Hand-over after the visit to the packing-line supplier

The customer supplies machine builders, who put its units into their own packing cells. It needs a four-axis palletizing robot arm that lifts cartons off a conveyor and stacks them. It expects to take 300 a year.

**What it must do**
- Carry 8 kg, gripper included, at 1,433 mm from the turning axis. Handling peaks press down on the tool face with 240 N.
- Keep the load level in every pose.
- Turn at 251°/s at the waist, 195°/s at shoulder and elbow, and 367.5°/s at the tool face.
- Travel: waist ±170°; lower arm from 40° back to 90° forward of upright; elbow from straight to 68° past square; tool face ±360°. The arm's two ranges needn't combine in full.
- Return to a point within ±0.1 mm.
- Bring a load of 0.2 kg m² to full speed at the tool face in 0.1 s.

**What it must fit**
- A machine bed with M16 bolts on a 400 x 290 mm pattern.
- Grippers to ISO 9409-1-40-4-M6.
- The customer's cabinet: 220 V three-phase servo supply, 24 V, and two floor cables with an M40 power plug and an M25 signal plug.
- The fixed part, without those plugs, within 500 mm wide and 600 mm deep. The whole arm, with all that bolts to the bed, at most 250 kg.

**What can go wrong**
- When power fails, nothing may drop. The arm must still know its position after two months switched off.
- If the control fails and an axis overruns at full speed, the arm must be held, and only small parts may need changing.
- The hall is dry but full of carton dust. No grease may reach the goods.

We have milling, turning, gear cutting, grinding, sheet metal, welding, printing and painting in house, and the usual foundries, forges, moulders and heat treaters outside.

The designer's answer:

**Where the load hangs**

I split the reach first: 150 mm from waist to shoulder, 560 for the lower arm, 593 for the forearm and 130 from the wrist to the tool axis, 1,433 in all. The hard static case is both arms stretched out level.

The load has to stay level, and there are two ways to do that. A motor at the wrist would be a fifth driven axis, with its own gear, brake and cables, and the load would tilt whenever its control failed. Two passive parallelograms hold the level by geometry alone. With their crank they weigh some 6 kg, against perhaps 2 for the motor and its gear, and I accept that. A rear rod holds a bell crank at the elbow parallel to the turret, and an upper rod holds the wrist parallel to the crank. I take the rods.

The crank's arms are 190 mm long and must not come into line with the links. With a level rear arm, the rear rod would lie along the lower arm at 90° forward and hold nothing. I raise the rear arm by 21.5°, which leaves 190 × sin 21.5° = 70 mm of lever there. The front arm rises 25.5°. With the forearm at its highest, 15° above level, the upper rod keeps 190 × sin 10.5° = 35 mm. The 240 N peak at 130 mm then puts 31 N m / 35 mm = 0.9 kN in the rod. The 28.5 kN rod ends carry that easily, but the levelling is softest in this pose. The controller therefore limits the forearm's slope to between 15° above and 115° below level.

**Torque from the shoulder outwards**

The elbow motor could sit on the turret and drive the forearm through a link. That would take about 12 kg off the elbow, or 12 × 9.81 × 0.56 = 66 N m off the shoulder. But the elbow travels 158°. Centred as well as it can be, such a link would have cos 79° = 0.19 of its lever left at each end. I put the motor on the elbow's own axis and pay the 66 N m.

Stretched out level, my estimated masses give this at the shoulder: lower arm 37 kg at 0.25 m, forearm with its drive 15 kg at 0.67, crank and rods 6 kg at 0.56, wrist and load 15 kg at 1.153. That makes about 390 N m. A cycloidal reducer of 105 to 1, rated at 412 N m and 1,030 at peak, holds it with 5% to spare, if those masses prove right. The motor gives 10 × 105 = 1,050 N m, so the gear is the limit. At 195°/s the motor turns at 3,410 rpm, and it may do 3,500.

The elbow carries 15 × 9.81 × 0.593 = 87 N m plus some 16 for the forearm itself. A smaller reducer of the same ratio is rated at 167 N m, and a 4 N m motor drives it. Both reducers have their own main bearings, so I add none.

At the tool face, 367.5°/s in 0.1 s is 64 rad/s², and 0.2 kg m² asks for 13 N m. A strain wave set of 80 to 1, rated at 22 N m and 43 at peak, fits in the wrist above a 40 x 65 x 10 crossed roller bearing. Its 0.4 kW motor turns at 4,900 of 6,000 rpm.

**Cables through a turning waist**

If the cables ran round the outside of the 350 mm turret, ±170° would wind up π × 350 × 340/360 = 1,040 mm of them. Led through the middle, they only twist. So the waist gets a hollow reducer with a fixed steel tube, 39 mm inside, and the motor stands 95 mm beside the axis. A pinion of 28 teeth and a centre gear of 67, module 2, bring 33.39 to 79.9 to 1. The motor then turns at 3,340 rpm. The reducer is rated at 490 N m. The stretched arm, with rotor and gears, holds about 625 J at 4.38 rad/s, so it reaches full speed in 2 × 625 / (490 × 4.38) = 0.6 s.

That spur pair costs accuracy. It has 0.2 mm of backlash as hobbed, and 0.2 / 67 / 33.39 × 1,433 gives 0.13 mm at full reach. That is ±0.064 of my ±0.1 before anything else.

Eight leads and an earth wire make a bundle 26 mm thick. It is clamped in the base and again on the turret, with 960 mm between. 170° over that length is 177° a metre, and the cable is rated for 180. Above the turret, the leads for elbow and wrist run in a sleeve tied to the rods and the crank. A service loop 390 mm long takes up the forearm's travel.

**Running past the limits**

At full speed and reach the waist holds about 625 J. A solid cast stop that gave 2 mm would see at least 310 kN. I let a 25 mm pin of S355 bend instead. Its plastic moment is 25³/6 × 355 = 924 N m. The dog strikes it 47 mm above its socket, so the force stays near 20 kN, and 625 / 924 rad is 39° of bend. The same pin in a polyurethane sleeve stops the shoulder. The waist's pin is drawn out through a hatch in the turret's floor.

An 18 mm pin in the crank stops the forearm upwards and sends its load, about 8 kN, down the rear rod. Downwards there is a polyurethane buffer, and behind it a lug on the wrist. I estimate that this lug bears a hit at only 45% of full speed. After a faster one, wrist and crank have to be renewed.

**Castings and fits**

Base, turret and lower arm combine hollow bodies, bosses and bearing seats. As weldments each would be many plates with long seams. At 300 a year, sand casting suits them, with 1° of draft and walls of around 10 mm. These three are ductile iron for its stiffness, more than twice aluminium's. Beyond the elbow weight counts more, since each kilogram at the wrist costs 11 N m at the shoulder. Forearm, crank and wrist are A356 aluminium, ordered heat-treated.

At shoulder and elbow, the room behind the motor's 110 mm seat is 114 wide. Both seats can therefore be bored from the reducer's side in one clamping, which keeps pinion and crank gears true to each other. Pinions are hobbed and case-hardened. The rods, their pins, the output hub and the caps are turned from C45. Covers, the connector box and the rod anchor start as laser-cut sheet or plate.

Brakes sit on waist, shoulder and elbow. The tool axis is vertical and has none. A small board in the connector box keeps the encoders' turn count at 0.4 mA. One AA lithium cell of 2.4 Ah lasts 6,000 hours, and a second lets either be changed.

**Putting it together**

The waist reducer goes into the turret, the turret onto the base, and twelve M10 close the joint from below. The cable tube follows, also from below, so all this comes before the base meets its 440 mm floor plate. Then come connector box, waist motor, shoulder drive, lower arm, and the forearm with its drive already in. Wrist, upper rod, crank and rear rod follow. Each rod has a right-hand and a left-hand thread, so turning it levels the tool face. The harness comes last. Its lower clip lies under the base's deck, where access is poor, so closing it on the leads is to be tried on the first arm. Reamed holes across waist, shoulder and elbow take a pin that sets the zero; at the tool face a gauge with a pin does it.

**Against the brief**

- Payload and reach: the reach is met at 1,433 mm; that the arm carries 8 kg there isn't shown yet. The shoulder has only 5% of rated torque left when stretched out, and that rests on estimated masses, so the links are to be weighed before release, and lightened if the sum passes 412 N m.
- Handling peaks: met at the drives. Even on top of the weight, 240 N asks 390 + 240 × 1.153 = 667 N m of the shoulder's 1,030, and 103 + 240 × 0.593 = 245 of the elbow's 412.
- Level load: met by the geometry. Sag under the 240 N peak is to be tested, first with the forearm at its highest.
- Speeds: met within the motors' limits; waist, shoulder and elbow run within 5% of them.
- Travels: met, with the forearm's slope limited as above.
- ±0.1 mm: to be tested. The waist's gear pair is the main risk; if the arm fails, a bought pair with ground teeth and less backlash must replace it.
- Load inertia: met, 13 N m against 22.
- Mass: met at 218 kg of 250 with the floor plate, to be confirmed on the scales.
- Fixed part: met, 440 mm wide of 500 and 502 deep of 600, over the sockets.
- Bed and gripper face: met, with 18 mm holes for M16 on 400 x 290 mm, and four M6 on a 40 mm circle round a 50 mm pilot.
- Cabinet and plugs: met in voltage and size, with 220 V motors, 24 V brakes and M40 and M25 sockets. Their pin layout is still to be agreed with the buyer.
- Power failure: three brakes hold the arm. The shoulder's has to hold 390 / 105 = 3.7 N m, which is to be tested. Position memory: met, about 250 days on one cell against two months.
- Overrun: to be tested at waist, shoulder and the forearm's upper end, where a pin is changed. The pins are sized for drives that the cabinet has cut. Missed with the motors still pushing at their peak: the waist's dog could ride over its pin, and the forearm could carry the upper rod past its dead centre. Missed also at the forearm's lower end above 45% of full speed, at the elbow's own 68° limit, which only the controller keeps, and at the tool axis, which has no stop.
- Dust and grease: every gear room has lip seals or O-rings. Tightness is to be tested. The cap over the crank's greased bearings has no seal yet and needs an O-ring. The rod ends are open joints, so their order must ask for dry liners.
- Cable twist is at 98% of its rating, so cable life needs a test as well.

**Still to do**

None of these stops is in the model that follows. Its release waits for all four, and for the O-ring in the crank's cap.

1. Waist: a pin of stronger but tough steel, sized for the 625 J plus the motor's peak. Dog, socket and deck must be recalculated for its higher force, and the pins of the shoulder and the forearm's upper end, with the parts that take their force, for their own motors.
2. Forearm's lower end: a bending pin in place of the wrist's lug, sized so that wrist and crank survive full speed.
3. Elbow: a bending pin between lower arm and forearm, just past 68°. Its size and place are to be worked out, and its weight eats into the shoulder's 5%.
4. Tool axis: its two full turns rule out a fixed stop. I ask the buyer whether a rotary joint for the gripper's lines will do, or a trailing stop is needed.

design.py (build123d, millimetres) builds the pieces and their assembly, and ends with product, the parts list, where each made piece names the folder of its shop programs. Part 1 of 4:

FILE: design.py
"""Four-axis palletizing robot: 8 kg payload, 1433 mm reach. The arm points to -y; the motors stand on the +x side."""
import math
from functools import cache
from typing import NamedTuple

from build123d import *


# ---------------------------------------------------------------- axes and pose
SHOULDER_OUT, SHOULDER_Z = 150, 530
ARM_L, FOREARM_L, FLANGE_OUT = 560, 593, 130
WAIST_POSE, SHOULDER_POSE = 11, 9
CRANK_R, CRANK_RISE, CRANK_TILT = 190, 23.5, 2  # both arms of the crank rise alike; it is mounted nose up
WAIST_RANGE, SHOULDER_RANGE, ELBOW_RANGE, FLANGE_RANGE = (-170, 170), (-40, 90), (-90, 68), (-360, 360)
FOREARM_RANGE = (-15, 115)  # below level: the controller's limit on the sum of shoulder and elbow
OVERRUN, BUFFER_SQUEEZE, STOP_GAP = 2, 2, 1  # degrees from a limit to its buffer, on to the metal behind it, and from a limit to its stop pin
DRAFT, BLEND, LEAD_IN = 1, 4, 0.5
ZERO_PIN = 6  # across each axis two reamed holes line up at its zero, for a mastering pin
PITCH = {3: 0.5, 4: 0.7, 5: 0.8, 6: 1, 8: 1.25, 10: 1.5, 12: 1.75, 16: 2}
CLEAR = {3: 3.4, 4: 4.5, 5: 5.5, 6: 6.6, 8: 9, 10: 11, 16: 18}
DRILL_POINT = 140


# ---------------------------------------------------------------- features that many pieces share
def polar(r, angle):
    return r * math.cos(math.radians(angle)), r * math.sin(math.radians(angle))


def ring(d, count, start=0):
    """Spots evenly spaced on a bolt circle."""
    return [polar(d / 2, start + 360 * k / count) for k in range(count)]


def clusters(d, count, step):
    """Two opposite groups of spots, which leave room for a reducer's crank gears."""
    return [polar(d / 2, side + step * (k - (count - 1) / 2)) for side in (90, 270) for k in range(count)]


def corners(x, y):
    return [(x, y), (-x, y), (-x, -y), (x, -y)]


def up(z, x=0, y=0):
    return Plane((x, y, z), (1, 0, 0), (0, 0, 1))


def down(z, x=0, y=0):
    return Plane((x, y, z), (1, 0, 0), (0, 0, -1))


def right(x, y=0, z=0):
    return Plane((x, y, z), (0, 1, 0), (1, 0, 0))


def left(x, y=0, z=0):
    return Plane((x, y, z), (0, 1, 0), (-1, 0, 0))


def front(y, x=0, z=0):
    return Plane((x, y, z), (1, 0, 0), (0, -1, 0))


def back(y, x=0, z=0):
    return Plane((x, y, z), (1, 0, 0), (0, 1, 0))


def outline(plane, points):
    """A closed sketch through (u, v) or (u, v, corner radius)."""
    with BuildSketch(plane) as sketch:
        with BuildLine():
            Polyline(*[p[:2] for p in points], close=True)
        make_face()
        for u, v, r in [p for p in points if len(p) == 3]:
            fillet(sketch.vertices().sort_by_distance((u, v, 0))[0], r)
    return sketch.sketch


def discs(plane, d, spots=((0, 0),)):
    with BuildSketch(plane) as sketch:
        with Locations(*spots):
            Circle(d / 2)
    return sketch.sketch


def panel(plane, width, height, r=0):
    with BuildSketch(plane) as sketch:
        RectangleRounded(width, height, r) if r else Rectangle(width, height)
    return sketch.sketch


def arc_slot(plane, r, width, middle, half):
    """A slot along a circle about the plane's origin, to both sides of an angle."""
    with BuildSketch(plane) as sketch:
        SlotArc(Edge.make_three_point_arc(*[polar(r, middle + side) for side in (-half, 0, half)]), width)
    return sketch.sketch


def hexagon(plane, flats):
    with BuildSketch(plane) as sketch:
        RegularPolygon(flats / 2, 6, major_radius=False)
    return sketch.sketch


def pad(sketch, way, amount, taper=0, mode=Mode.ADD):
    """Extrudes a sketch along a direction, whichever way its outline was drawn."""
    for face in sketch.faces():
        extrude(face if face.normal_at().dot(Vector(way)) > 0 else -face, amount, taper=taper, mode=mode)


def turn(profile, plane=Plane.XY, mode=Mode.ADD):
    """Revolves a half section of (radius, height) about the plane's normal."""
    revolve(outline(Plane(plane.origin, plane.x_dir, -plane.y_dir), profile), Axis(plane.origin, plane.z_dir), mode=mode)


def lying_in(plane):
    """Picks the edges that lie in a plane."""
    return lambda edge: all(abs(plane.to_local_coords(edge @ t).Z) < 1e-4 for t in (0, 0.4, 1))


def steps(*rows, edge=LEAD_IN):
    """A stepped contour of (radius, height) from rows of (diameter, from, to), each outer corner chamfered."""
    points = []
    for k, (d, a, b) in enumerate(rows):
        first, last = k == 0 or rows[k - 1][0] < d - 2 * edge, k == len(rows) - 1 or rows[k + 1][0] < d - 2 * edge
        points += [(d / 2 - edge, a), (d / 2, a + edge)] if first else [(d / 2, a)]
        points += [(d / 2, b - edge), (d / 2 - edge, b)] if last else [(d / 2, b)]
    return points


def bores(*rows, edge=LEAD_IN):
    """The same for a bore, each mouth chamfered."""
    return [(-r, z) for r, z in steps(*[(-d, a, b) for d, a, b in rows], edge=edge)]


def seal_nose(contour, d, z):
    """Turns the chamfer that ends a seal's track of diameter d at height z into the lead-in of DIN 3760."""
    way = 1 if (d / 2, z + LEAD_IN) in contour else -1
    swap = {(d / 2 - LEAD_IN, z): (d / 2 - SEAL_LEAD, z), (d / 2, z + way * LEAD_IN): (d / 2, z + way * SEAL_LEAD / math.tan(math.radians(SEAL_LEAD_ANGLE)))}
    return [swap.get(p, p) for p in contour]


class Round(NamedTuple):
    """A turned piece: its outer contour and its bore, both rising along z."""
    outer: list
    inner: list = []

    @property
    def section(self):
        return self.outer + (self.inner[::-1] or [(0, self.outer[-1][1]), (0, self.outer[0][1])])


class Holes(NamedTuple):
    """Like holes from one face. With a thread, d is its major diameter and the tap drill goes three pitches further."""
    face: Plane
    spots: list
    d: float
    depth: float
    thread: bool = False
    through: bool = False
    reamed: bool = False
    counterbore: tuple = (0, 0)
    fine: float = 0
    countersink: float = 0

    @property
    def pitch(self):
        return self.fine or PITCH[self.d]

    @property
    def core(self):
        return round(self.d - self.pitch + 0.01, 1) if self.thread else self.d

    @property
    def drilled(self):
        return self.depth + (3 * self.pitch if self.thread and not self.through else 0)

    def places(self, lift=0):
        """Where the screws' heads bear."""
        return [self.face.location * Pos(u, v, lift - self.counterbore[1]) for u, v in self.spots]


def tapped(face, spots, d, depth, **more):
    return Holes(face, spots, d, depth, thread=True, **more)


def clearance(face, spots, screw, depth, **more):
    return Holes(face, spots, CLEAR[screw], depth, through=True, **more)


def reamed(face, spots, d, depth, **more):
    return Holes(face, spots, d, depth, reamed=True, **more)


def drill(*groups):
    for h in groups:
        point = 0 if h.through else h.core / 2 / math.tan(math.radians(DRILL_POINT / 2))
        mouth = [(h.counterbore[0] / 2, 0), (h.counterbore[0] / 2, -h.counterbore[1]), (h.d / 2, -h.counterbore[1])] if h.counterbore[0] else [(h.d / 2, 0)]
        mouth = [(h.countersink / 2, 0), (h.d / 2, (h.d - h.countersink) / 2)] if h.countersink else mouth
        pilot = [(h.core / 2, -h.depth), (h.core / 2, -h.drilled)] if h.drilled > h.depth else []
        with BuildPart(mode=Mode.PRIVATE) as tool:
            turn([(0, 0), *mouth, (h.d / 2, -h.depth), *pilot, (0, -h.drilled - point)])
        add([h.face.location * Pos(u, v) * tool.part for u, v in h.spots], mode=Mode.SUBTRACT)


class Seat(NamedTuple):
    """A machined bore from a face, with a lead-in chamfer."""
    face: Plane
    d: float
    depth: float
    lead: float = LEAD_IN


def bore(*seats):
    for s in seats:
        mouth = [(s.d / 2 + s.lead, 0), (s.d / 2, -s.lead)] if s.lead else [(s.d / 2, 0)]
        turn([(0, 0), *mouth, (s.d / 2, -s.depth), (0, -s.depth)], s.face, Mode.SUBTRACT)


class Gear(NamedTuple):
    module: float
    teeth: int
    z0: float
    z1: float
    backlash: float = 0.04  # this gear's share, as cut

    @property
    def tip(self):
        return self.module * (self.teeth + 2)


def cut_teeth(gear):
    """Cuts the gaps of a 20 degree involute spur gear; a tooth stands on +x."""
    pitch, angle = gear.module * gear.teeth / 2, math.radians(20)
    base, root, top = pitch * math.cos(angle), pitch - 1.25 * gear.module, gear.tip / 2 + 0.2
    involute = lambda r: math.tan(a := math.acos(min(base / r, 1))) - a
    half = lambda r: math.degrees((math.pi * gear.module / 2 + gear.backlash) / 2 / pitch + involute(r) - involute(pitch))
    low = max(base, root + 0.3 * gear.module)
    foot = half(low) - math.degrees(0.22 * gear.module / root)
    edges = []
    for k in range(gear.teeth):
        middle, step = 360 * (k + 0.5) / gear.teeth, 360 / gear.teeth
        at = lambda r, side: (*polar(r, middle + side), gear.z0)
        knee = [(root + 0.3 * gear.module, half(low))] if low > root + 0.35 * gear.module else []
        flank = [(low, half(low)), *knee, (root, foot)]
        floor = [at(r, -side) for r, side in flank] + [at(r, side) for r, side in flank[::-1]]
        edges += [Edge.make_three_point_arc(*[at(r, way * half(r)) for r in (low, (low + top) / 2, top)]) for way in (-1, 1)]
        edges += [Edge.make_line(p, q) for p, q in zip(floor, floor[1:])] + [Edge.make_line(at(top, half(top)), at(top, step - half(top)))]
    pad(Face(Wire.make_circle(top + 1, up(gear.z0)), [Wire(edges)]), Z, gear.z1 - gear.z0, mode=Mode.SUBTRACT)


X, Y, Z = Vector(1, 0, 0), Vector(0, 1, 0), Vector(0, 0, 1)
CENTRE = [(0, 0)]


# ---------------------------------------------------------------- bought units: their mating sizes
class Reducer(NamedTuple):
    """A two-stage cycloidal reducer. z runs from the carrier's output face toward the motor."""
    od: float
    spigot: float
    flange: tuple
    case_end: float
    length: float
    carrier: float
    case_spots: list
    case_screw: int
    out_spots: list
    out_screw: int
    face_ring: float
    module: float = 0
    journal: float = 0  # the carrier inside the case, if thinner than at its face


class Clip(NamedTuple):
    """A P-clip. Its screw's hole is the origin, its loop lies toward +x, and the leads run along y."""
    d: float
    wall: float
    width: float
    legs: float
    out: float
    screw: int

    def middle(self, along=0, aside=0, lift=0):
        return self.out + aside, along, self.d / 2 + self.wall + lift


WAIST_RV = Reducer(222, 182, (26, 50), 68, 68, 150, ring(204, 8, 22.5), 8, ring(120, 12), 10, 95)
SHOULDER_RV = Reducer(190, 160, (16, 40), 65, 65, 136, ring(175, 16), 8, clusters(104, 6, 18), 8, 129, 1)
ELBOW_RV = Reducer(145, 124, (10, 30), 57, 65, 110, ring(135, 12, 15), 6, clusters(76, 4, 24), 8, 104, 0.8, 103)
WAIST_RATIO, RV_PINS, PINION_TEETH, CRANK_TEETH = 33.39, 40, 20, 52
RV_RATIO = 1 + RV_PINS * CRANK_TEETH // PINION_TEETH
RV_GEAR_Z, RV_THREAD, REGISTER, CRANK_SHAFT = (8, 20), 17, 4, 14
CORD, GROOVE_W, GROOVE_DEEP = 2, 2.7, 1.5  # O-ring grooves; at shoulder and elbow the ring on the carrier's face encloses the open crank gears and the screws
SEAL_LEAD, SEAL_LEAD_ANGLE = 1.5, 25
SEAL_GRIP, COPPER_T = 0.2, 1  # a shaft seal's oversize, a DIN 7603 sealing ring
# Over the tolerances of its taper bearings the wrist needs a shim of 1.17 to 1.57, the crank one of 1.17 to 1.81.
SHIM_T, SHIM_SET = 1.2, (1, 2)  # the gap is measured, and the next thicker shim of the set is ground to 0.03 of preload

MOTOR_SQUARE, MOTOR_PILOT, MOTOR_PILOT_L, MOTOR_FLANGE = 130, 110, 6, 13
MOTOR_SPOTS = ring(145, 4, 45)
LONG_MOTOR, SHORT_MOTOR, MOTOR_CAP, MOTOR_CAP_L = 143, 118, 96, 38
SHAFT_D, SHAFT_L, SHAFT_SHOULDER, KEY, KEY_L, KEYWAY = 22, 55, 15, 6, 25, 13.8  # DIN 6885 key
KEY_Z, SOCKET_BACK, SOCKET_L = -30, 16, 9
SMALL_SQUARE, SMALL_L, SMALL_PILOT, SMALL_FLANGE, SMALL_SHAFT = 60, 120, 50, 7, 8
SMALL_SPOTS, SMALL_PLUG_Z, SMALL_SEAM_Z = ring(70, 4, 45), (66, 94), 79

WAVE_OD, WAVE_W, WAVE_CUP, WAVE_BOSS, WAVE_BOSS_T, WAVE_BORE, WAVE_RATIO = 60, 6.5, 21.4, 27.2, 3.6, 10, 80  # size 17
WAVE_SPOTS, WAVE_OUT_SPOTS, WAVE_OUT_SCREW, WAVE_SET_Z = ring(54, 12, 15), ring(19, 6), 5, 8.8
CROSS_BORE, CROSS_OD, CROSS_W = 40, 65, 10
WRIST_BEARING, CRANK_BEARING = (25, 47, 15, 15, 11.5), (20, 42, 15, 15, 12)  # 32005 and 32004: bore, outside, width, cone, cup
GEAR_BEARING = (60, 78, 10)  # 6812
BALL_BORE, BALL_W, ROD_END_L, ROD_END_THREAD, JAM_NUT = 16, 21, 64, 28, 8
PAD_D, PAD_H, PAD_WEB, PAD_SCREW = 22, 12, 4, 6
ELBOW_CLIP, WRIST_CLIP, BUNDLE_CLIP = Clip(16, 1.5, 12, 3, 16, 5), Clip(14, 2.3, 12, 1.6, 15, 5), Clip(26, 2.8, 15, 2, 25, 6)  # each closes on its leads
PLUG_THREAD, PLUG_PITCH = 10, 1  # grease ports
EARTH_SCREW, RING_T, RING_L, RING_BARREL, RING_TUBE, LOCK_WASHER = 5, 1.7, 15.75, 7, 4.8, (5.1, 9.2, 1.2)  # earth studs with 4 mm2 ring terminals

# ---------------------------------------------------------------- floor plate and base
PLATE, PLATE_T, PLATE_CORNER = 440, 25, 3
FOOT, FOOT_T, FOOT_CORNER, FOOT_SPOTS, FOOT_DOWELS = 336, 20, 20, corners(145, 145), [(152, 104), (-152, 104)]
FOOT_TOP = PLATE_T + FOOT_T
DRUM_R, DRUM_TOP, DRUM_WALL = 157, 244, 9
DECK_Z, DECK_T, DECK_HUB_R, DECK_FACE, CARRIER_Z = 156, 12, 84, 150, 170
RIB_T, RIB_FOOT = 9, 100
DUCT_W, DUCT_Z, DUCT_FACE, DUCT_WALL, DUCT_LAND = 190, (35, 220), 182, 10, 20
WINDOW_W, WINDOW_Z = 130, (60, 146)
DUCT_MID = sum(DUCT_Z) / 2
BOX_SPOTS = [(x, side * ((DUCT_Z[1] - DUCT_Z[0]) / 2 - 7)) for x in (-78, -26, 26, 78) for side in (1, -1)]
# Waist and shoulder share one stop pin of mild steel, which slides into a reamed socket, bends at 920 N m to take an overrun, and is then renewed.
STOP_PIN_D, STOP_PIN_L, STOP_SOCKET, STOP_BOSS, STOP_FLOOR, STOP_PIN_SCREW, STOP_PIN_PLAY = 25, 100, 40, 50, 8, 8, 0.04
# The waist's stands in the deck, where a dog under the turret meets it a degree past either limit. Full speed, reach and load (625 J with rotor and gears) bend it
# by 39 degrees under 20 kN; the dog would ride over it at 52 degrees, after 830 J. It can't rise out of its socket under the turret's floor, and is seen and drawn out through a hatch there.
STOP_PIN_R, STOP_PIN_MOUTH = 128, 173
STOP_PIN_FOOT = STOP_PIN_MOUTH - STOP_SOCKET
DOG_T, DOG_REACH = 16, 141
WAIST_ZERO = polar(167, 60)
OUTLET_ANGLE, OUTLET_Z, OUTLET_RIB, OUTLET_THREAD = 135, DECK_Z + DECK_T / 2, 22, (12, 1.5)  # old grease leaves the waist reducer from under its carrier
WEEP_X, WEEP_W, WEEP_H, WEEP_FROM = (-40, 40), 12, 5, 130  # notches in the foot let out what drains from the turret and the deck
TUBE_OD, TUBE_ID, TUBE_SPIGOT, TUBE_FLANGE, TUBE_FLANGE_T, TUBE_TOP, TUBE_SPOTS = 45, 39, 52, 80, 6, 304, ring(68, 4)
CLIP_POST, CLIP_POST_R, CLIP_POST_ANGLE, CLIP_POST_Z = 24, 96, 157.5, 116  # hangs from the deck between two ribs and carries the clip where the waist's loop of leads begins


def drum_radius(z):
    return DRUM_R - (z - FOOT_TOP) * math.tan(math.radians(DRAFT))


OUTLET = Plane(Rot(0, 0, OUTLET_ANGLE) * right(drum_radius(OUTLET_Z), 0, OUTLET_Z).location)
CLIP_POST_FACE = Plane(Rot(0, 0, CLIP_POST_ANGLE) * down(CLIP_POST_Z, CLIP_POST_R).location)
PLATE_HOLES = dict(
    bed=clearance(up(PLATE_T), corners(200, 145), 16, PLATE_T),
    jacks=tapped(up(PLATE_T), corners(182, 182), 12, PLATE_T, through=True),
    foot=tapped(up(PLATE_T), FOOT_SPOTS, 16, PLATE_T, through=True),
    dowels=Holes(up(PLATE_T), FOOT_DOWELS, 10, PLATE_T, through=True, reamed=True))
BASE_SEATS = dict(
    carrier=Seat(up(CARRIER_Z + REGISTER), WAIST_RV.carrier, REGISTER),
    tube=Seat(down(DECK_FACE), TUBE_SPIGOT, CARRIER_Z - DECK_FACE, 1))
BASE_HOLES = dict(
    drains=Holes(up(DECK_Z + DECK_T), ring(250, 4, 20), 9, DECK_T, through=True),  # they also take the fixture's screws
    foot=clearance(up(FOOT_TOP), FOOT_SPOTS, 16, FOOT_T, counterbore=(32, 2)),
    dowel=Holes(down(PLATE_T), [(x, -y) for x, y in FOOT_DOWELS[:1]], 10, FOOT_T, through=True, reamed=True),
    second_dowel=Holes(down(PLATE_T), [(x, -y) for x, y in FOOT_DOWELS[1:]], 10.3, FOOT_T, through=True),  # takes up the error in the dowels' distance
    earth=tapped(down(DECK_FACE), [polar(60, -75)], EARTH_SCREW, 10),
    carrier=clearance(down(DECK_FACE), WAIST_RV.out_spots, WAIST_RV.out_screw, CARRIER_Z - DECK_FACE),
    tube=tapped(down(DECK_FACE), TUBE_SPOTS, 5, 12),
    clip=tapped(CLIP_POST_FACE, CENTRE, BUNDLE_CLIP.screw, 12),
    stop=reamed(up(STOP_PIN_MOUTH, 0, -STOP_PIN_R), CENTRE, STOP_PIN_D, STOP_SOCKET),
    stop_drain=Holes(up(STOP_PIN_MOUTH, 0, -STOP_PIN_R), CENTRE, 10, STOP_SOCKET + STOP_FLOOR, through=True),
    zero=reamed(up(DUCT_Z[1]), [WAIST_ZERO], ZERO_PIN, 12),
    outlet_channel=Holes(OUTLET, CENTRE, 10, drum_radius(OUTLET_Z) - TUBE_SPIGOT / 2 + 1, through=True),
    outlet=tapped(OUTLET, CENTRE, OUTLET_THREAD[0], 12, fine=OUTLET_THREAD[1]),
    box=tapped(back(DUCT_FACE, 0, DUCT_MID), BOX_SPOTS, 5, 11))


def make_floor_plate():
    with BuildPart() as plate:
        extrude(panel(up(0), PLATE, PLATE, PLATE_CORNER), PLATE_T)
        drill(*PLATE_HOLES.values())
    return plate.part


@cache
def base_casting():
    inner = lambda z: drum_radius(z) - DRUM_WALL
    deck_top = DECK_Z + DECK_T
    with BuildPart() as base:
        extrude(panel(up(PLATE_T), FOOT, FOOT, FOOT_CORNER), FOOT_T, taper=DRAFT)
        fillet(base.edges().group_by(Axis.Z)[-1], 3)
        turn([(0, FOOT_TOP - 1), (DRUM_R + 7, FOOT_TOP - 1), (DRUM_R + 7, FOOT_TOP), (DRUM_R, FOOT_TOP, 6), (drum_radius(DRUM_TOP), DRUM_TOP, 2), (0, DRUM_TOP)])
        with BuildPart() as duct:  # the frame that takes the connector box
            extrude(panel(back(DUCT_FACE, 0, DUCT_MID), DUCT_W, DUCT_Z[1] - DUCT_Z[0], 5), -70)
            extrude(panel(back(DUCT_FACE, 0, DUCT_MID), DUCT_W - 2 * DUCT_WALL, DUCT_Z[1] - DUCT_Z[0] - 2 * DUCT_LAND, 8), -70, mode=Mode.SUBTRACT)
        turn([(0, PLATE_T), (inner(PLATE_T), PLATE_T), (inner(DECK_Z), DECK_Z, 8), (DECK_HUB_R, DECK_Z), (DECK_HUB_R - 6, DECK_FACE), (0, DECK_FACE)], mode=Mode.SUBTRACT)
        turn([(0, DRUM_TOP), (inner(DRUM_TOP), DRUM_TOP), (inner(DRUM_TOP) - 2, deck_top, 8), (DECK_HUB_R + 4, deck_top), (DECK_HUB_R, CARRIER_Z + REGISTER), (0, CARRIER_Z + REGISTER)], mode=Mode.SUBTRACT)
        extrude(panel(back(DUCT_FACE, 0, sum(WINDOW_Z) / 2), WINDOW_W, WINDOW_Z[1] - WINDOW_Z[0], 12), -70, mode=Mode.SUBTRACT)
        for angle in (0, 45, 135, 180, 225, 315):  # ribs under the deck
            rib = outline(Plane.XZ.rotated((0, 0, angle)), [(DECK_HUB_R - 3, DECK_Z + 1), (DECK_HUB_R - 3, DECK_Z - 2), (inner(RIB_FOOT) + 2, RIB_FOOT), (inner(RIB_FOOT) + 2, DECK_Z + 1)])
            extrude(rib, RIB_T / 2, both=True)
        extrude(panel(OUTLET.offset(-DRUM_WALL / 2), OUTLET_RIB, OUTLET_RIB, 6), DECK_HUB_R - 8 - drum_radius(OUTLET_Z) + DRUM_WALL / 2)
        extrude(discs(down(STOP_PIN_MOUTH, 0, -STOP_PIN_R), STOP_BOSS), STOP_SOCKET + STOP_FLOOR)
        extrude(discs(CLIP_POST_FACE, CLIP_POST), CLIP_POST_Z - DECK_Z - 1)
    return base.part


def make_base():
    with BuildPart() as base:
        add(base_casting())
        bore(*BASE_SEATS.values())
        drill(*BASE_HOLES.values())
        for x in WEEP_X:
            extrude(panel(back(WEEP_FROM, x, PLATE_T), WEEP_W, 2 * WEEP_H), FOOT / 2 - WEEP_FROM, mode=Mode.SUBTRACT)
    return base.part


STOP_PIN = Round(steps((STOP_PIN_D - STOP_PIN_PLAY, 0, STOP_PIN_L), edge=1))
STOP_PIN_HOLE = tapped(up(STOP_PIN_L), CENTRE, STOP_PIN_SCREW, 16)  # takes a puller at the waist, and the pin's screw at the shoulder


def make_stop_pin():
    with BuildPart() as pin:
        turn(STOP_PIN.section)
        drill(STOP_PIN_HOLE)
    return pin.part


TUBE_RING_Z, TUBE_SPIGOT_TOP = DECK_FACE + 4, DECK_FACE + 7.5
CABLE_TUBE = Round(
    seal_nose(steps((TUBE_FLANGE, DECK_FACE - TUBE_FLANGE_T, DECK_FACE), (TUBE_SPIGOT - 0.04, DECK_FACE, TUBE_SPIGOT_TOP), (TUBE_OD, TUBE_SPIGOT_TOP, TUBE_TOP)), TUBE_OD, TUBE_TOP),
    bores((TUBE_ID, DECK_FACE - TUBE_FLANGE_T, TUBE_TOP), edge=1))
TUBE_HOLES = clearance(down(DECK_FACE - TUBE_FLANGE_T), TUBE_SPOTS, 5, TUBE_FLANGE_T)


def ring_groove(d, z):
    """The groove of an O-ring on a spigot."""
    turn([(d / 2 - GROOVE_DEEP, z - GROOVE_W / 2), (d / 2 + 1, z - GROOVE_W / 2), (d / 2 + 1, z + GROOVE_W / 2), (d / 2 - GROOVE_DEEP, z + GROOVE_W / 2)], mode=Mode.SUBTRACT)


def make_cable_tube():
    with BuildPart() as tube:
        turn(CABLE_TUBE.section)
        ring_groove(TUBE_SPIGOT, TUBE_RING_Z)
        drill(TUBE_HOLES)
    return tube.part


# ---------------------------------------------------------------- connector box: z runs out from the gasket, y up
GASKET_T, GASKET_FITTED = 2, 1.6
BOX_T, BOX_BEND, BOX_W, BOX_H, BOX_DEEP, BOX_END_T = 1.5, 1.5, 186, 150, 76, 3
BOX_SPAN = BOX_W - 2 * BOX_END_T  # of the bent part, between the two end plates that are seam-welded to it
BOX_FLANGE = (DUCT_Z[1] - DUCT_Z[0]) / 2
SOCKET_SPOTS, SOCKET_THREADS, SOCKET_THREAD_L, SOCKET_FLAT, SOCKET_PLAY = [(45, 35), (-45, 35)], (40, 25), 18, 1.5, 0.25  # power and signal differ in size and gender; a flat clocks each
EARTH_SPOT = (0, 55)  # a self-clinching stud, which bites into a land that is masked from the powder
BOARD_W, BOARD_H, BOARD_T, BOARD_Y, STANDOFF = 100, 56, 1.6, -32, 12
BOARD_SPOTS, BOARD_PLUG = corners(BOARD_W / 2 - 5, BOARD_H / 2 - 5), (-43, 0)
CELL_HOLDERS, HOLDER_PEGS, PEG_HOLE = [(-15, 11), (-15, -11)], [(2.75, 6), (49.25, -6)], 2.6  # Keystone 2460 holders for AA cells, from their plus pins
COVER, COVER_T, COVER_SPOTS, HATCH = (134, 78, 5), 3, corners(60, 28), (BOARD_W + 4, BOARD_H + 4, 2)  # the board comes out on its cover
CLINCH_HOLE, CLINCH_BODY, CLINCH_H, CLINCH_SHANK = 5.4, 7.9, 2, 0.9  # self-clinching nut M4
CLINCH_SPOTS = [(x, y + BOARD_Y) for x, y in COVER_SPOTS]
BOX_PANEL_HOLES = [(EARTH_SCREW, [EARTH_SPOT]), (CLINCH_HOLE, CLINCH_SPOTS)]


def flatted(plane, d, play=0):
    """The section of a socket's thread; with play, its hole in the panel."""
    with BuildSketch(plane) as sketch:
        Circle(d / 2 + play)
        with Locations((d - SOCKET_FLAT + play, 0)):
            Rectangle(d, d, mode=Mode.SUBTRACT)
    return sketch.sketch


def flipped(points):
    return [(-p[0], *p[1:]) for p in points[::-1]]


def make_connector_box():
    h, inside, outside, lid = BOX_H / 2, BOX_BEND, BOX_BEND + BOX_T, BOX_DEEP - BOX_T
    hat = [(BOX_FLANGE, 0), (BOX_FLANGE, BOX_T), (h, BOX_T, inside), (h, BOX_DEEP, outside)]
    lining = [(h - BOX_T, lid, inside), (h - BOX_T, 0, outside)]
    with BuildPart() as box:
        extrude(outline(Plane.YZ, hat + flipped(hat) + flipped(lining) + lining), BOX_SPAN / 2, both=True)
        extrude(panel(up(lid, 0, BOARD_Y), *HATCH), BOX_T, mode=Mode.SUBTRACT)
        extrude(discs(up(0), CLEAR[5], BOX_SPOTS), BOX_T, mode=Mode.SUBTRACT)
        for d, spots in BOX_PANEL_HOLES:
            extrude(discs(up(lid), d, spots), BOX_T, mode=Mode.SUBTRACT)
        for d, spot in zip(SOCKET_THREADS, SOCKET_SPOTS):
            extrude(flatted(up(lid, *spot), d, SOCKET_PLAY), BOX_T, mode=Mode.SUBTRACT)
    return box.part


def make_box_end():
    half = [(BOX_FLANGE, 0), (BOX_FLANGE, BOX_END_T + 1), (BOX_H / 2, BOX_END_T + 1, BOX_BEND), (BOX_H / 2, BOX_DEEP, BOX_BEND + BOX_T)]
    with BuildPart() as end:
        pad(outline(Plane.XY, half + flipped(half)), Z, BOX_END_T)
    return end.part


GASKET_WINDOW = (DUCT_W - 2 * DUCT_WALL, DUCT_Z[1] - DUCT_Z[0] - 2 * DUCT_LAND, 8)


def make_box_gasket():
    with BuildPart() as gasket:
        with BuildSketch():
            RectangleRounded(DUCT_W, 2 * BOX_FLANGE, 5)
            RectangleRounded(*GASKET_WINDOW, mode=Mode.SUBTRACT)
            with Locations(*BOX_SPOTS):
                Circle(CLEAR[5] / 2, mode=Mode.SUBTRACT)
        extrude(amount=GASKET_T)
    return gasket.part


def make_battery_cover():
    with BuildPart() as cover:
        with BuildSketch():
            RectangleRounded(*COVER)
            for screw, spots in ((4, COVER_SPOTS), (3, BOARD_SPOTS)):
                with Locations(*spots):
                    Circle(CLEAR[screw] / 2, mode=Mode.SUBTRACT)
        extrude(amount=COVER_T)
    return cover.part


def make_cover_gasket():
    with BuildPart() as gasket:
        with BuildSketch():
            RectangleRounded(*COVER)
            RectangleRounded(*HATCH, mode=Mode.SUBTRACT)
            with Locations(*COVER_SPOTS):
                Circle(CLEAR[4] / 2, mode=Mode.SUBTRACT)
        extrude(amount=GASKET_T)
    return gasket.part


def make_battery_board():
    with BuildPart() as board:
        with BuildSketch():
            Rectangle(BOARD_W, BOARD_H)
            with Locations(*BOARD_SPOTS):
                Circle(1.6, mode=Mode.SUBTRACT)
            with Locations(*CELL_HOLDERS), Locations(*HOLDER_PEGS):
                Circle(PEG_HOLE / 2, mode=Mode.SUBTRACT)
        extrude(amount=BOARD_T)
    return board.part


# ---------------------------------------------------------------- turret
RIM_R, RIM_Z, FLOOR_Z = 175, 247, 268
TUB_R, TUB_WALL, TUB_LEFT, TUB_RIGHT, FLARE_Z = 158, 10, -128, 126, 325
TUB_SECTIONS = [(FLOOR_Z, None), (FLARE_Z, None), (393, (199, 190, 123)), (482, (241, 231, 163))]
TUB_RIM, TUB_RIM_RIGHT, TUB_REAR = 386, 410, 376
HOUSING_R, HOUSING_LEFT, HOUSING_STEP, NOSE_R, NOSE_FACE, NOSE_BOSS = 104, -80, -23, 92, 20, 26
ARM_FACE = -86  # the shoulder reducer's output face
WEB_T, WEB_REAR = 14, -58
CRADLE = [(-203, 401), (-120, 423), (-45, 464)]
CRADLE_RIGHT, POST_REAR, POST_FOOT, POST_T = -70, 40, 430, 26
LUG_FACE, LUG = -191, [(-70, 348, 6), (15, 410, 8), (62, 410, 10), (90, 392, 8), (90, 338, 8), (-52, 326, 8)]
HARNESS_IN, HARNESS_OUT, HARNESS_OPEN, HARNESS_HOLE = Vector(TUB_LEFT, -8, 357), Vector(LUG_FACE, -26, 368), Vector(0, -0.6, 0.8), 42
HARNESS_WAY = Plane(HARNESS_IN, z_dir=HARNESS_OUT - HARNESS_IN)
PANEL_PAD = [(-35, 318, 6), (92, 318, 6), (92, 402, 6), (-35, 402, 6)]
PANEL_PAD_X = 141
CASE_Z = CARRIER_Z + WAIST_RV.flange[1]
HUB_R, DOME_R, DOME_Z, NECK_R, NECK_Z, GEAR_ROOM, GEAR_ROOM_Z = 112, 100, 284, 46, 298, 174, 272
WAIST_MODULE, WAIST_PINION_TEETH, CENTRE_TEETH = 2, 28, 67
WAIST_MOTOR_Y, WAIST_MOTOR_Z, MOTOR_PAD = WAIST_MODULE * (WAIST_PINION_TEETH + CENTRE_TEETH) / 2, 315, 134
TUBE_SEAL, TUBE_SEAL_Z = (TUBE_OD, 62, 7), 285
GREASE_X, GREASE_Z = 22, 256
RIM_SCREWS = [(6, 167), (-6, 167)]  # two spare screws, for a gauge or a switch cam; seen from below
ANCHOR_SPOTS = [(20, 388), (46, 358), (68, 388)]
ANCHOR_DOWELS, ANCHOR_DOWEL, ANCHOR_DOWEL_IN, DOWEL_FIT = [(17, 355), (44, 397)], (10, 24), 12, 0.02  # they fix the levelling linkage's ground pivot, pressed in the lug and sliding in the anchor
ZERO_LUG_TOP, ZERO_LUG_X, ZERO_LUG_T, GREASE_PAD = 124, -47, 22, 97
SHOULDER_ZERO = (7, 115)
# The shoulder's stop pin stands out from a boss behind the housing and wears a polyurethane sleeve. Two dogs on the lower arm meet it a degree past the limits.
# Full speed, reach and load (250 J with the rotor, and 50 J of fall) bend it by 19 degrees under 23 kN, and the arm halts within 8 degrees.
SHOULDER_STOP_R, SHOULDER_STOP_ANGLE, SHOULDER_STOP_X, STOP_BOSS_FOOT = 119, 80, -44, 64  # angles run from straight down toward the rear
STOP_SLEEVE_D, STOP_SLEEVE_L, STOP_SLEEVE_GRIP = 33, 20, 0.4
STOP_LANE, STOP_LANE_R, STOP_LANE_END, STOP_LEDGE = (-115, -81), 129, 62, 10  # the front dog's way through the cradle
STOP_HATCH_R, STOP_HATCH_W, STOP_HATCH_ANGLE, STOP_HATCH_HALF = 128.5, 29, -53, 11  # it comes over the waist's stop pin at -37 degrees of the waist
STOP_COVER_R, STOP_COVER_W, STOP_COVER_EAR_R, STOP_COVER_EAR_W, STOP_COVER_EAR_HALF = 126.5, 34, 121, 14, 22
STOP_COVER_SPOTS = [polar(STOP_COVER_EAR_R, STOP_HATCH_ANGLE + side * STOP_COVER_EAR_HALF) for side in (1, -1)]
EAR_Z, EAR_H, EAR_END = 436, 26, 4  # an ear on the web carries the clip where the leads stop twisting
MOTOR_SEAT_L = 18  # at shoulder and elbow the motor's seat runs out into the reducer's room, so that both seats are finished in one clamping
POST_SPOT = (TUB_LEFT + POST_T / 2, 24)  # a spare thread on top of the post

SHOULDER_STOP = Plane(Pos(0, -SHOULDER_OUT, SHOULDER_Z) * Rot(SHOULDER_STOP_ANGLE, 0, 0) * left(SHOULDER_STOP_X, 0, -SHOULDER_STOP_R).location)  # the socket's mouth; its y points away from the shoulder's axis
STOP_BOSS_BACK = Plane(SHOULDER_STOP.offset(-STOP_SOCKET - STOP_FLOOR).origin, Y, X)
TURRET_SEATS = dict(
    spigot=Seat(down(CASE_Z), WAIST_RV.spigot, 20, 1),
    bearing=Seat(down(GEAR_ROOM_Z), GEAR_BEARING[1], GEAR_BEARING[2] + 0.5),  # the outer ring floats: the reducer locates the gear
    relief=Seat(down(GEAR_ROOM_Z + GEAR_BEARING[2] + 0.5), 70, 1.5, 0),
    seal=Seat(down(GEAR_ROOM_Z + GEAR_BEARING[2] + 2), TUBE_SEAL[1], TUBE_SEAL[2] + 1),
    tube=Seat(down(TUBE_SEAL_Z + TUBE_SEAL[2]), TUBE_OD + 3, NECK_Z - TUBE_SEAL_Z - TUBE_SEAL[2], 0),
    waist_motor=Seat(up(WAIST_MOTOR_Z, 0, WAIST_MOTOR_Y), MOTOR_PILOT, MOTOR_PILOT_L + 1, 1),
    case=Seat(left(HOUSING_LEFT, -SHOULDER_OUT, SHOULDER_Z), SHOULDER_RV.od + 3, ARM_FACE + SHOULDER_RV.flange[1] - HOUSING_LEFT, 0),
    shoulder=Seat(left(ARM_FACE + SHOULDER_RV.flange[1], -SHOULDER_OUT, SHOULDER_Z), SHOULDER_RV.spigot, 27, 1),
    shoulder_motor=Seat(right(NOSE_FACE, -SHOULDER_OUT, SHOULDER_Z), MOTOR_PILOT, MOTOR_SEAT_L, 1))
TURRET_HOLES = dict(
    drains=Holes(down(RIM_Z), [(36, 133), (-98, 80)], 9, FLOOR_Z - RIM_Z, through=True),  # the first also takes a screw of the fixture
    tooling=reamed(down(RIM_Z), [(98, -92), (-98, -92)], 8, FLOOR_Z - RIM_Z, through=True),  # reamed with the bores on the waist axis, they locate the casting for the motor's seat, and then drain the tub
    earth=tapped(up(FLOOR_Z), [(104, 44)], EARTH_SCREW, 10),
    cover=tapped(up(FLOOR_Z), STOP_COVER_SPOTS, 4, 9),
    case=tapped(down(CASE_Z), WAIST_RV.case_spots, WAIST_RV.case_screw, 18),
    rim=tapped(down(RIM_Z), RIM_SCREWS, 5, FLOOR_Z - RIM_Z, through=True),
    waist_zero=reamed(down(RIM_Z, *WAIST_ZERO), CENTRE, ZERO_PIN, FLOOR_Z - RIM_Z, through=True),
    shoulder_zero=reamed(right(ZERO_LUG_X + ZERO_LUG_T / 2, -SHOULDER_OUT, SHOULDER_Z), [SHOULDER_ZERO], ZERO_PIN, ZERO_LUG_T, through=True),
    clip=tapped(right(HOUSING_STEP - 1), [(-BUNDLE_CLIP.out, EAR_Z)], BUNDLE_CLIP.screw, WEB_T, through=True),
    stop=reamed(SHOULDER_STOP, CENTRE, STOP_PIN_D, STOP_SOCKET),
    stop_screw=clearance(STOP_BOSS_BACK, CENTRE, STOP_PIN_SCREW, STOP_FLOOR, counterbore=(15, 1)),
    post=tapped(up(CRADLE[-1][1]), [POST_SPOT], 10, 14, through=True),
    dowels=reamed(left(LUG_FACE), [(y, -z) for y, z in ANCHOR_DOWELS], ANCHOR_DOWEL[0] - DOWEL_FIT, ANCHOR_DOWEL_IN + 2),
    waist_motor=tapped(TURRET_SEATS["waist_motor"].face, MOTOR_SPOTS, 8, 19),
    shoulder=tapped(TURRET_SEATS["shoulder"].face, SHOULDER_RV.case_spots, SHOULDER_RV.case_screw, 17.5),
    shoulder_motor=tapped(TURRET_SEATS["shoulder_motor"].face, MOTOR_SPOTS, 8, 19),
    anchor=tapped(left(LUG_FACE), [(y, -z) for y, z in ANCHOR_SPOTS], 10, 18),
    waist_ports=tapped(front(-RIM_R, 0, GREASE_Z), [(GREASE_X, 0), (-GREASE_X, 0)], PLUG_THREAD, 10, fine=PLUG_PITCH),
    waist_channels=Holes(front(-RIM_R, 0, GREASE_Z), [(GREASE_X, 0), (-GREASE_X, 0)], 8, 94, through=True),
    shoulder_port=tapped(up(SHOULDER_Z + GREASE_PAD, -8, -SHOULDER_OUT), CENTRE, PLUG_THREAD, 26, fine=PLUG_PITCH, through=True, counterbore=(15, 1)))


def tub_section(z, inset, nose=None):
    """Round behind, with a flat on each side; nose is how far the front reaches at the left flat, in the middle and at the right flat."""
    r, x0, x1 = TUB_R - inset, TUB_LEFT + inset, TUB_RIGHT - inset
    y0, y1 = math.sqrt(r * r - x0 * x0), math.sqrt(r * r - x1 * x1)
    a, b, c = [n - 1.3 * inset for n in nose] if nose else (y0, r, y1)
    with BuildSketch(up(z)) as section:
        with BuildLine():
            ThreePointArc((x0, -a), (0, -b), (x1, -c))
            Line((x1, -c), (x1, y1))
            ThreePointArc((x1, y1), (0, r), (x0, y0))
            Line((x0, y0), (x0, -a))
        make_face()
    return section.sketch


def tub_body(inset):
    """The turret's tub, which flares toward the shoulder; with an inset, the room in it."""
    with BuildPart() as tub:
        loft([tub_section(z, inset, nose) for z, nose in TUB_SECTIONS], ruled=True)
    return tub.part


def cradle_side(x, below):
    """The side of the cradle in which the lower arm's boss lies, closed through the points below it."""
    with BuildSketch(right(x)) as side:
        with BuildLine():
            ThreePointArc(*CRADLE)
            Polyline(CRADLE[-1], *below, CRADLE[0])
        make_face()
    return side.sketch


def about_shoulder(r, angle):
    u, v = polar(r, angle - 90)
    return u - SHOULDER_OUT, v + SHOULDER_Z


def sector(x, r0, r1, a0, a1):
    """Part of a ring about the shoulder's axis."""
    with BuildSketch(right(x)) as sketch:
        with BuildLine():
            for r in (r0, r1):
                ThreePointArc(*[about_shoulder(r, a) for a in (a0, (a0 + a1) / 2, a1)])
            for a in (a0, a1):
                Line(about_shoulder(r0, a), about_shoulder(r1, a))
        make_face()
    return sketch.sketch

@cache
def turret_casting():
    shoulder, lip_z, (post_y, post_z) = right(0, -SHOULDER_OUT, SHOULDER_Z), CRADLE[0][1], CRADLE[-1]
    with BuildPart() as neck:  # carries the shoulder housing
        pad(outline(right(CRADLE_RIGHT), [(-260, 402), (-260, 500), (-SHOULDER_OUT, SHOULDER_Z), (-60, 480), (-100, 424), (-150, 402, 14), (-128, FLARE_Z + 4), (-260, FLARE_Z + 4)]), X, HOUSING_STEP - CRADLE_RIGHT)
    with BuildPart() as rim:  # low under the shoulder motor, falling to the rear, cut away for the waist motor and the lower arm
        pad(outline(front(300), [(HOUSING_STEP, 600), (HOUSING_STEP, TUB_RIM, 60), (TUB_RIGHT - TUB_WALL - 2, TUB_RIM, 22), (TUB_RIGHT - TUB_WALL - 2, TUB_RIM_RIGHT), (200, TUB_RIM_RIGHT), (200, 600)]), -Y, 600)
        pad(cradle_side(-200, [(POST_REAR + 10, post_z), (POST_REAR + 10, 600), (-300, 600), (-300, lip_z)]), X, 200 + CRADLE_RIGHT + 1)
        pad(outline(right(-200), [(POST_REAR, 600), (POST_REAR, post_z), (POST_REAR + 2, POST_FOOT), (124, TUB_REAR), (200, TUB_REAR), (200, 600)]), X, 400)
        extrude(panel(up(WAIST_MOTOR_Z - 4, 0, 150), MOTOR_PAD + 22, 150), 200)
        add(neck.part, mode=Mode.SUBTRACT)
    with BuildPart() as room:
        add(tub_body(TUB_WALL))
        fillet(room.edges().filter_by(lying_in(up(FLOOR_Z))), BLEND)
        add(neck.part, mode=Mode.SUBTRACT)
        pad(outline(right(TUB_LEFT), [(-260, 390), (-170, 394), (-112, 408), (post_y + 4, post_z - 14), (post_y + 14, post_z - 14), (post_y + 14, 500), (-260, 500)]), X, CRADLE_RIGHT - TUB_LEFT, mode=Mode.SUBTRACT)
        extrude(panel(up(post_z - 14, TUB_LEFT, 0), 2 * POST_T, 2 * POST_REAR), 40, mode=Mode.SUBTRACT)
    with BuildPart() as turret:
        add(tub_body(0))
        extrude(discs(down(FLOOR_Z), 2 * TUB_R + 16), 5)
        fillet(turret.faces().filter_by(Plane.XY).sort_by(Axis.Z)[1].inner_wires()[0].edges(), BLEND)
        add(rim.part, mode=Mode.SUBTRACT)
        add(room.part, mode=Mode.SUBTRACT)
        ear = [(WEB_REAR + 2, EAR_Z + EAR_H / 2, 6), (EAR_END, EAR_Z + EAR_H / 2, 6), (EAR_END, EAR_Z - EAR_H / 2, 6), (WEB_REAR, EAR_Z - EAR_H, 14)]
        pad(outline(right(HOUSING_STEP - 1), [(-150, FLOOR_Z), (-150, FLARE_Z + 10), (-185, 420), (-SHOULDER_OUT, SHOULDER_Z), (-50, SHOULDER_Z), *ear, (WEB_REAR, FLOOR_Z)]), -X, WEB_T)
        turn([(0, HOUSING_LEFT), (HOUSING_R, HOUSING_LEFT, 2), (HOUSING_R, HOUSING_STEP + 2, 7), (NOSE_R, HOUSING_STEP + 2, 4), (NOSE_R, NOSE_FACE, 3), (0, NOSE_FACE)], shoulder)
        for u, v in ring(2 * NOSE_R - 5, 4, 45):
            turn([(0, HOUSING_STEP - 6), (NOSE_BOSS / 2, HOUSING_STEP - 6), (NOSE_BOSS / 2, NOSE_FACE - 4, 5), (0, NOSE_FACE - 4)], right(0, u - SHOULDER_OUT, v + SHOULDER_Z))
        extrude(panel(up(SHOULDER_Z + GREASE_PAD, -6, -SHOULDER_OUT), 42, 40, 6), -14)
        extrude(panel(up(SHOULDER_Z + ZERO_LUG_TOP, ZERO_LUG_X, -SHOULDER_OUT + 12), ZERO_LUG_T, 30, 3), -30)
        fillet(turret.edges().group_by(Axis.Z)[-1], 2)
        # the boss of the shoulder's stop pin, and the lane in the cradle that leads to it
        pad(egg(SHOULDER_STOP, STOP_BOSS / 2, STOP_BOSS_FOOT / 2, NOSE_R - 6 - SHOULDER_STOP_R), X, STOP_SOCKET + STOP_FLOOR)
        pad(sector(TUB_LEFT + 2, STOP_LANE_R - 2, STOP_LANE_R + STOP_LEDGE, -8, STOP_LANE_END - 4), X, CRADLE_RIGHT - TUB_LEFT - 3)
        pad(sector(STOP_LANE[0], HOUSING_R - 2, STOP_LANE_R, -40, STOP_LANE_END), X, STOP_LANE[1] - STOP_LANE[0], mode=Mode.SUBTRACT)
        pad(outline(right(TUB_LEFT + 2), LUG), -X, TUB_LEFT + 2 - LUG_FACE)
        fillet(turret.edges(Select.NEW).filter_by(lying_in(right(TUB_LEFT))), BLEND)
        extrude(discs(HARNESS_WAY.offset(-2 * TUB_WALL), HARNESS_HOLE), 110, mode=Mode.SUBTRACT)
        groove = Plane(HARNESS_WAY.offset(12).origin, HARNESS_WAY.z_dir.cross(HARNESS_OPEN).normalized(), -HARNESS_WAY.z_dir)  # the cored hole is open along the lug
        pad(outline(groove, [(-HARNESS_HOLE / 2 + 0.5, 0), (HARNESS_HOLE / 2 - 0.5, 0), (HARNESS_HOLE / 2 - 0.5, 32), (-HARNESS_HOLE / 2 + 0.5, 32)]), HARNESS_WAY.z_dir, 80, mode=Mode.SUBTRACT)
        with BuildPart():
            pad(outline(right(TUB_RIGHT - 4), PANEL_PAD), X, PANEL_PAD_X - TUB_RIGHT + 4)
            fillet(edges().group_by(Axis.X)[-1], 3)
        # flange, gear case and motor pad
        turn([(0, CASE_Z), (HUB_R, CASE_Z), (HUB_R + 1, RIM_Z, 5), (RIM_R, RIM_Z), (RIM_R, FLOOR_Z - 5, 1.5), (RIM_R - 3, FLOOR_Z - 5), (RIM_R - 3, FLOOR_Z, 3), (DOME_R, FLOOR_Z, 5), (DOME_R - 2, DOME_Z, 8), (NECK_R, DOME_Z, 4), (NECK_R - 1, NECK_Z, 3), (0, NECK_Z)])
        extrude(panel(up(FLOOR_Z - 2, 0, WAIST_MOTOR_Y), MOTOR_PAD, MOTOR_PAD, 16), WAIST_MOTOR_Z - FLOOR_Z + 2)
        extrude(discs(down(RIM_Z + 1, 0, WAIST_MOTOR_Y), 88), 12, taper=5)
        extrude(panel(up(CASE_Z, 0, (HUB_R - 6 + DOG_REACH) / 2), DOG_T, DOG_REACH - HUB_R + 6, 2), RIM_Z - CASE_Z + 1)  # the waist's dog
        # cored rooms
        turn([(0, CASE_Z), (GEAR_ROOM / 2, CASE_Z), (GEAR_ROOM / 2, GEAR_ROOM_Z, 3), (0, GEAR_ROOM_Z)], mode=Mode.SUBTRACT)
        turn([(0, 246), (35, 246, 3), (35, 280), (50, 284, 3), (50, WAIST_MOTOR_Z), (0, WAIST_MOTOR_Z)], up(0, 0, WAIST_MOTOR_Y), Mode.SUBTRACT)
        seat_end = NOSE_FACE - MOTOR_SEAT_L
        turn([(0, HOUSING_LEFT), (75, HOUSING_LEFT), (75, -7, 3), (57, -5), (57, seat_end), (52, seat_end + 5), (52, NOSE_FACE), (0, NOSE_FACE)], shoulder, Mode.SUBTRACT)
        pad(arc_slot(up(CASE_Z), STOP_HATCH_R, STOP_HATCH_W, STOP_HATCH_ANGLE, STOP_HATCH_HALF), Z, FLOOR_Z - CASE_Z, mode=Mode.SUBTRACT)
    return turret.part


def make_turret():
    with BuildPart() as turret:
        add(turret_casting())
        bore(*TURRET_SEATS.values())
        drill(*TURRET_HOLES.values())
    return turret.part


def make_stop_cover():
    with BuildPart() as cover:
        pad(arc_slot(up(0), STOP_COVER_R, STOP_COVER_W, STOP_HATCH_ANGLE, STOP_HATCH_HALF), Z, COVER_T)
        pad(arc_slot(up(0), STOP_COVER_EAR_R, STOP_COVER_EAR_W, STOP_HATCH_ANGLE, STOP_COVER_EAR_HALF), Z, COVER_T)
        extrude(discs(up(0), CLEAR[4], STOP_COVER_SPOTS), COVER_T, mode=Mode.SUBTRACT)
    return cover.part


# ---------------------------------------------------------------- gears, all
# The waist's pair has 0.2 of backlash as hobbed. Growth in hardening takes up to 0.07 of it, and 0.09 of radial error (ring out of round, centres, pilot) another 0.07.
# Bores and journals are ground true to the pitch circle, on pins in the teeth. The shop can't grind teeth
WAIST_BACKLASH, PINION_BACKLASH = 0.1, {1: 0.06, 0.8: 0.04}  # by module: with its crank gear, each pinion has a tenth of it
GEAR_Z, GEAR_SPOTS, GEAR_BORE, GEAR_PILOT, GEAR_PILOT_L = 252, ring(80, 6), 48, 60, 4
GEAR_JOURNAL_D = GEAR_BEARING[0] + 0.02  # m5
CENTRE_GEAR_TEETH = Gear(WAIST_MODULE, CENTRE_TEETH, 0, 16, WAIST_BACKLASH)
GEAR_JOURNAL = (GEAR_ROOM_Z - GEAR_Z, GEAR_ROOM_Z - GEAR_Z + GEAR_BEARING[2])
CENTRE_GEAR = Round(
    steps((CENTRE_GEAR_TEETH.tip, 0, CENTRE_GEAR_TEETH.z1), (66, CENTRE_GEAR_TEETH.z1, GEAR_JOURNAL[0]), (GEAR_JOURNAL_D, *GEAR_JOURNAL)),
    bores((GEAR_PILOT, 0, GEAR_PILOT_L), (GEAR_BORE, GEAR_PILOT_L, GEAR_JOURNAL[1])))
CENTRE_GEAR_HOLES = clearance(up(CENTRE_GEAR_TEETH.z1), GEAR_SPOTS, 5, CENTRE_GEAR_TEETH.z1, counterbore=(10, 6))


def make_centre_gear():
    with BuildPart() as gear:
        turn(CENTRE_GEAR.section)
        cut_teeth(CENTRE_GEAR_TEETH)
        drill(CENTRE_GEAR_HOLES)
    return gear.part


# Pinions are drawn from the motor's face; each bears on the shaft's shoulder.
SHAFT_BORE_END, WASHER_D, WASHER_T = -SHAFT_L - 0.5, 30, 5
WAIST_PINION_GEAR = Gear(WAIST_MODULE, WAIST_PINION_TEETH, GEAR_Z - 2 - WAIST_MOTOR_Z, GEAR_Z + 18 - WAIST_MOTOR_Z, WAIST_BACKLASH)
WAIST_PINION = Round(
    steps((WAIST_PINION_GEAR.tip, WAIST_PINION_GEAR.z0, WAIST_PINION_GEAR.z1), (40, WAIST_PINION_GEAR.z1, -SHAFT_SHOULDER)),
    bores((WASHER_D + 2, WAIST_PINION_GEAR.z0, SHAFT_BORE_END), (SHAFT_D, SHAFT_BORE_END, -SHAFT_SHOULDER)))


def keyway(z0):
    extrude(panel(up(z0, KEYWAY / 2), KEYWAY, KEY), -SHAFT_SHOULDER - z0, mode=Mode.SUBTRACT)


def make_waist_pinion():
    with BuildPart() as pinion:
        turn(WAIST_PINION.section)
        cut_teeth(WAIST_PINION_GEAR)
        keyway(SHAFT_BORE_END)
    return pinion.part


def make_pinion_washer():
    with BuildPart() as washer:
        with BuildSketch():
            Circle(WASHER_D / 2)
            Circle(CLEAR[6] / 2, mode=Mode.SUBTRACT)
        extrude(amount=WASHER_T)
    return washer.part


ELBOW_FACE, ROOT_FACE = -96, 30  # the elbow reducer's output face and the elbow motor's face
SLEEVE_D, SLEEVE_END, KEYWAY_END = 34, -62, -48
KEYWAY_RELIEF = Holes(right(SLEEVE_D / 2, 0, KEYWAY_END), CENTRE, 8, SLEEVE_D / 2 - 6, through=True)


def input_pinion(reducer, reach):
    """Blank and teeth of the pinion that reaches through a reducer to its crank gears."""
    gear = Gear(reducer.module, PINION_TEETH, RV_GEAR_Z[0] - 1 - reach, RV_GEAR_Z[1] + 2 - reach, PINION_BACKLASH[reducer.module])
    shank = math.floor(gear.tip - 4.5 * gear.module - 0.4)
    outer = steps((gear.tip, gear.z0, gear.z1), (shank, gear.z1, SLEEVE_END), (SLEEVE_D, SLEEVE_END, -SHAFT_SHOULDER), edge=0.3)
    return Round(outer, bores((CLEAR[6], gear.z0, SHAFT_BORE_END), (SHAFT_D, SHAFT_BORE_END, -SHAFT_SHOULDER), edge=0.3)), gear


SHOULDER_PINION, ELBOW_PINION = input_pinion(SHOULDER_RV, NOSE_FACE - ARM_FACE), input_pinion(ELBOW_RV, ROOT_FACE - ELBOW_FACE)


def make_input_pinion(blank, gear):
    with BuildPart() as pinion:
        turn(blank.section)
        cut_teeth(gear)
        drill(KEYWAY_RELIEF)
        keyway(KEYWAY_END)
    return pinion.part


def make_shoulder_pinion():
    return make_input_pinion(*SHOULDER_PINION)


def make_elbow_pinion():
    return make_input_pinion(*ELBOW_PINION)


# ---------------------------------------------------------------- lower arm: z runs from the shoulder to the elbow
ARM_OUTER, ARM_INNER, ARM_PARTING, ARM_WALL = -186, -96, -108, 10
ARM_FOOT_R, ARM_HEAD_R, ARM_SHANK = 98, 72, ((60, 72), (510, 47))  # the shank's half width at two heights
ARM_SLOPES, ARM_FOOT_X, ARM_HEAD_X = (105, 465), -128, -148
ARM_ROUND = 16
FOOT_FLOOR, HEAD_FLOOR, SPOT_FACE = -108, -116, 3
FOOT_POCKET, HEAD_POCKET = (72, 42, 68), (51, 30, 64)  # radius at the joint, radius at the far end, distance between them
STUB_FLANGE, STUB_FLANGE_T = 92, 12
HEAD_DISC, HEAD_COLLAR = ELBOW_FACE + 1, 119  # outside its collar the head stands back from the screws of the reducer's case
FOOT_LUG_FACE, HEAD_LUG_FACE, ELBOW_ZERO_R = -62, -64, 87  # the lugs that hold the mastering holes
ARM_DOG, ARM_DOG_X = [(88, 0), (124, 0, 3), (121, 14, 6), (104, 26, 6), (78, 30)], (-111, -84)  # outward, and back from the face that meets the stop pin
OUTLET_X, OUTLET_R = (ELBOW_FACE + HEAD_FLOOR) / 2, 40  # old grease leaves the elbow reducer through the head's floor
TOOLING_D = 6  # reamed for the fixture's shoulder screws, which locate a casting alike in each set-up


def dog_face(angle, sense):
    """The face that meets the stop pin's sleeve when the pin stands at this angle of the lower arm; it looks toward rising (sense 1) or falling angles. Its x points outward."""
    out, ahead = Vector(0, *polar(1, angle - 90)), Vector(0, *polar(sense, angle))
    return Plane(X * (sum(ARM_DOG_X) / 2) - ahead * STOP_SLEEVE_D / 2, out, ahead)


DOG_FACES = [dog_face(SHOULDER_STOP_ANGLE - SHOULDER_RANGE[1] - STOP_GAP, 1), dog_face(SHOULDER_STOP_ANGLE - SHOULDER_RANGE[0] + STOP_GAP, -1)]
ARM_SEATS = dict(
    shoulder=Seat(right(ARM_FACE + REGISTER), SHOULDER_RV.carrier, REGISTER),
    elbow=Seat(right(ELBOW_FACE + REGISTER - 1, 0, ARM_L), ELBOW_RV.carrier, REGISTER - 1),
    screws=Seat(left(FOOT_FLOOR - SPOT_FACE), 124, SPOT_FACE, 0),
    stub=Seat(left(HEAD_FLOOR - SPOT_FACE, 0, ARM_L), STUB_FLANGE, SPOT_FACE))
ARM_HOLES = dict(
    shoulder=clearance(left(FOOT_FLOOR), SHOULDER_RV.out_spots, 8, ARM_FACE - FOOT_FLOOR),
    elbow=clearance(left(HEAD_FLOOR, 0, ARM_L), ELBOW_RV.out_spots, 8, ELBOW_FACE - HEAD_FLOOR),
    port=tapped(left(FOOT_FLOOR), CENTRE, PLUG_THREAD, ARM_FACE - FOOT_FLOOR, fine=PLUG_PITCH, through=True),
    outlet_channel=Holes(back(ARM_HEAD_R, OUTLET_X, ARM_L), CENTRE, 6, ARM_HEAD_R - OUTLET_R, through=True),
    outlet=tapped(back(ARM_HEAD_R, OUTLET_X, ARM_L), CENTRE, PLUG_THREAD, 11, fine=PLUG_PITCH),
    outlet_mouth=Holes(right(ELBOW_FACE, OUTLET_R, ARM_L), CENTRE, 8, ELBOW_FACE - OUTLET_X + 4),
    shoulder_zero=reamed(right(FOOT_LUG_FACE), [SHOULDER_ZERO], ZERO_PIN, 12),
    elbow_zero=reamed(right(HEAD_LUG_FACE, 0, ARM_L - ELBOW_ZERO_R), CENTRE, ZERO_PIN, 12),
    foot_tooling=reamed(right(ARM_FACE + REGISTER), [(22, 84), (-22, 84)], TOOLING_D, ARM_FACE + REGISTER - FOOT_FLOOR + SPOT_FACE, through=True),
    head_tooling=reamed(right(HEAD_DISC, 0, ARM_L), [(23, -61), (-23, -61)], TOOLING_D, HEAD_DISC - HEAD_FLOOR + SPOT_FACE, through=True))


def egg(plane, r0, r1, length):
    """Two circles and their common tangents; the second lies along the sketch's y."""
    lean = math.degrees(math.asin((r0 - r1) / abs(length))) * math.copysign(1, length)
    (u0, v0), (u1, v1) = polar(r0, lean), polar(r1, lean)
    with BuildSketch(plane) as sketch:
        with BuildLine():
            ThreePointArc((u0, v0), (0, -math.copysign(r0, length)), (-u0, v0))
            Line((-u0, v0), (-u1, length + v1))
            ThreePointArc((-u1, length + v1), (0, length + math.copysign(r1, length)), (u1, length + v1))
            Line((u1, length + v1), (u0, v0))
        make_face()
    return sketch.sketch
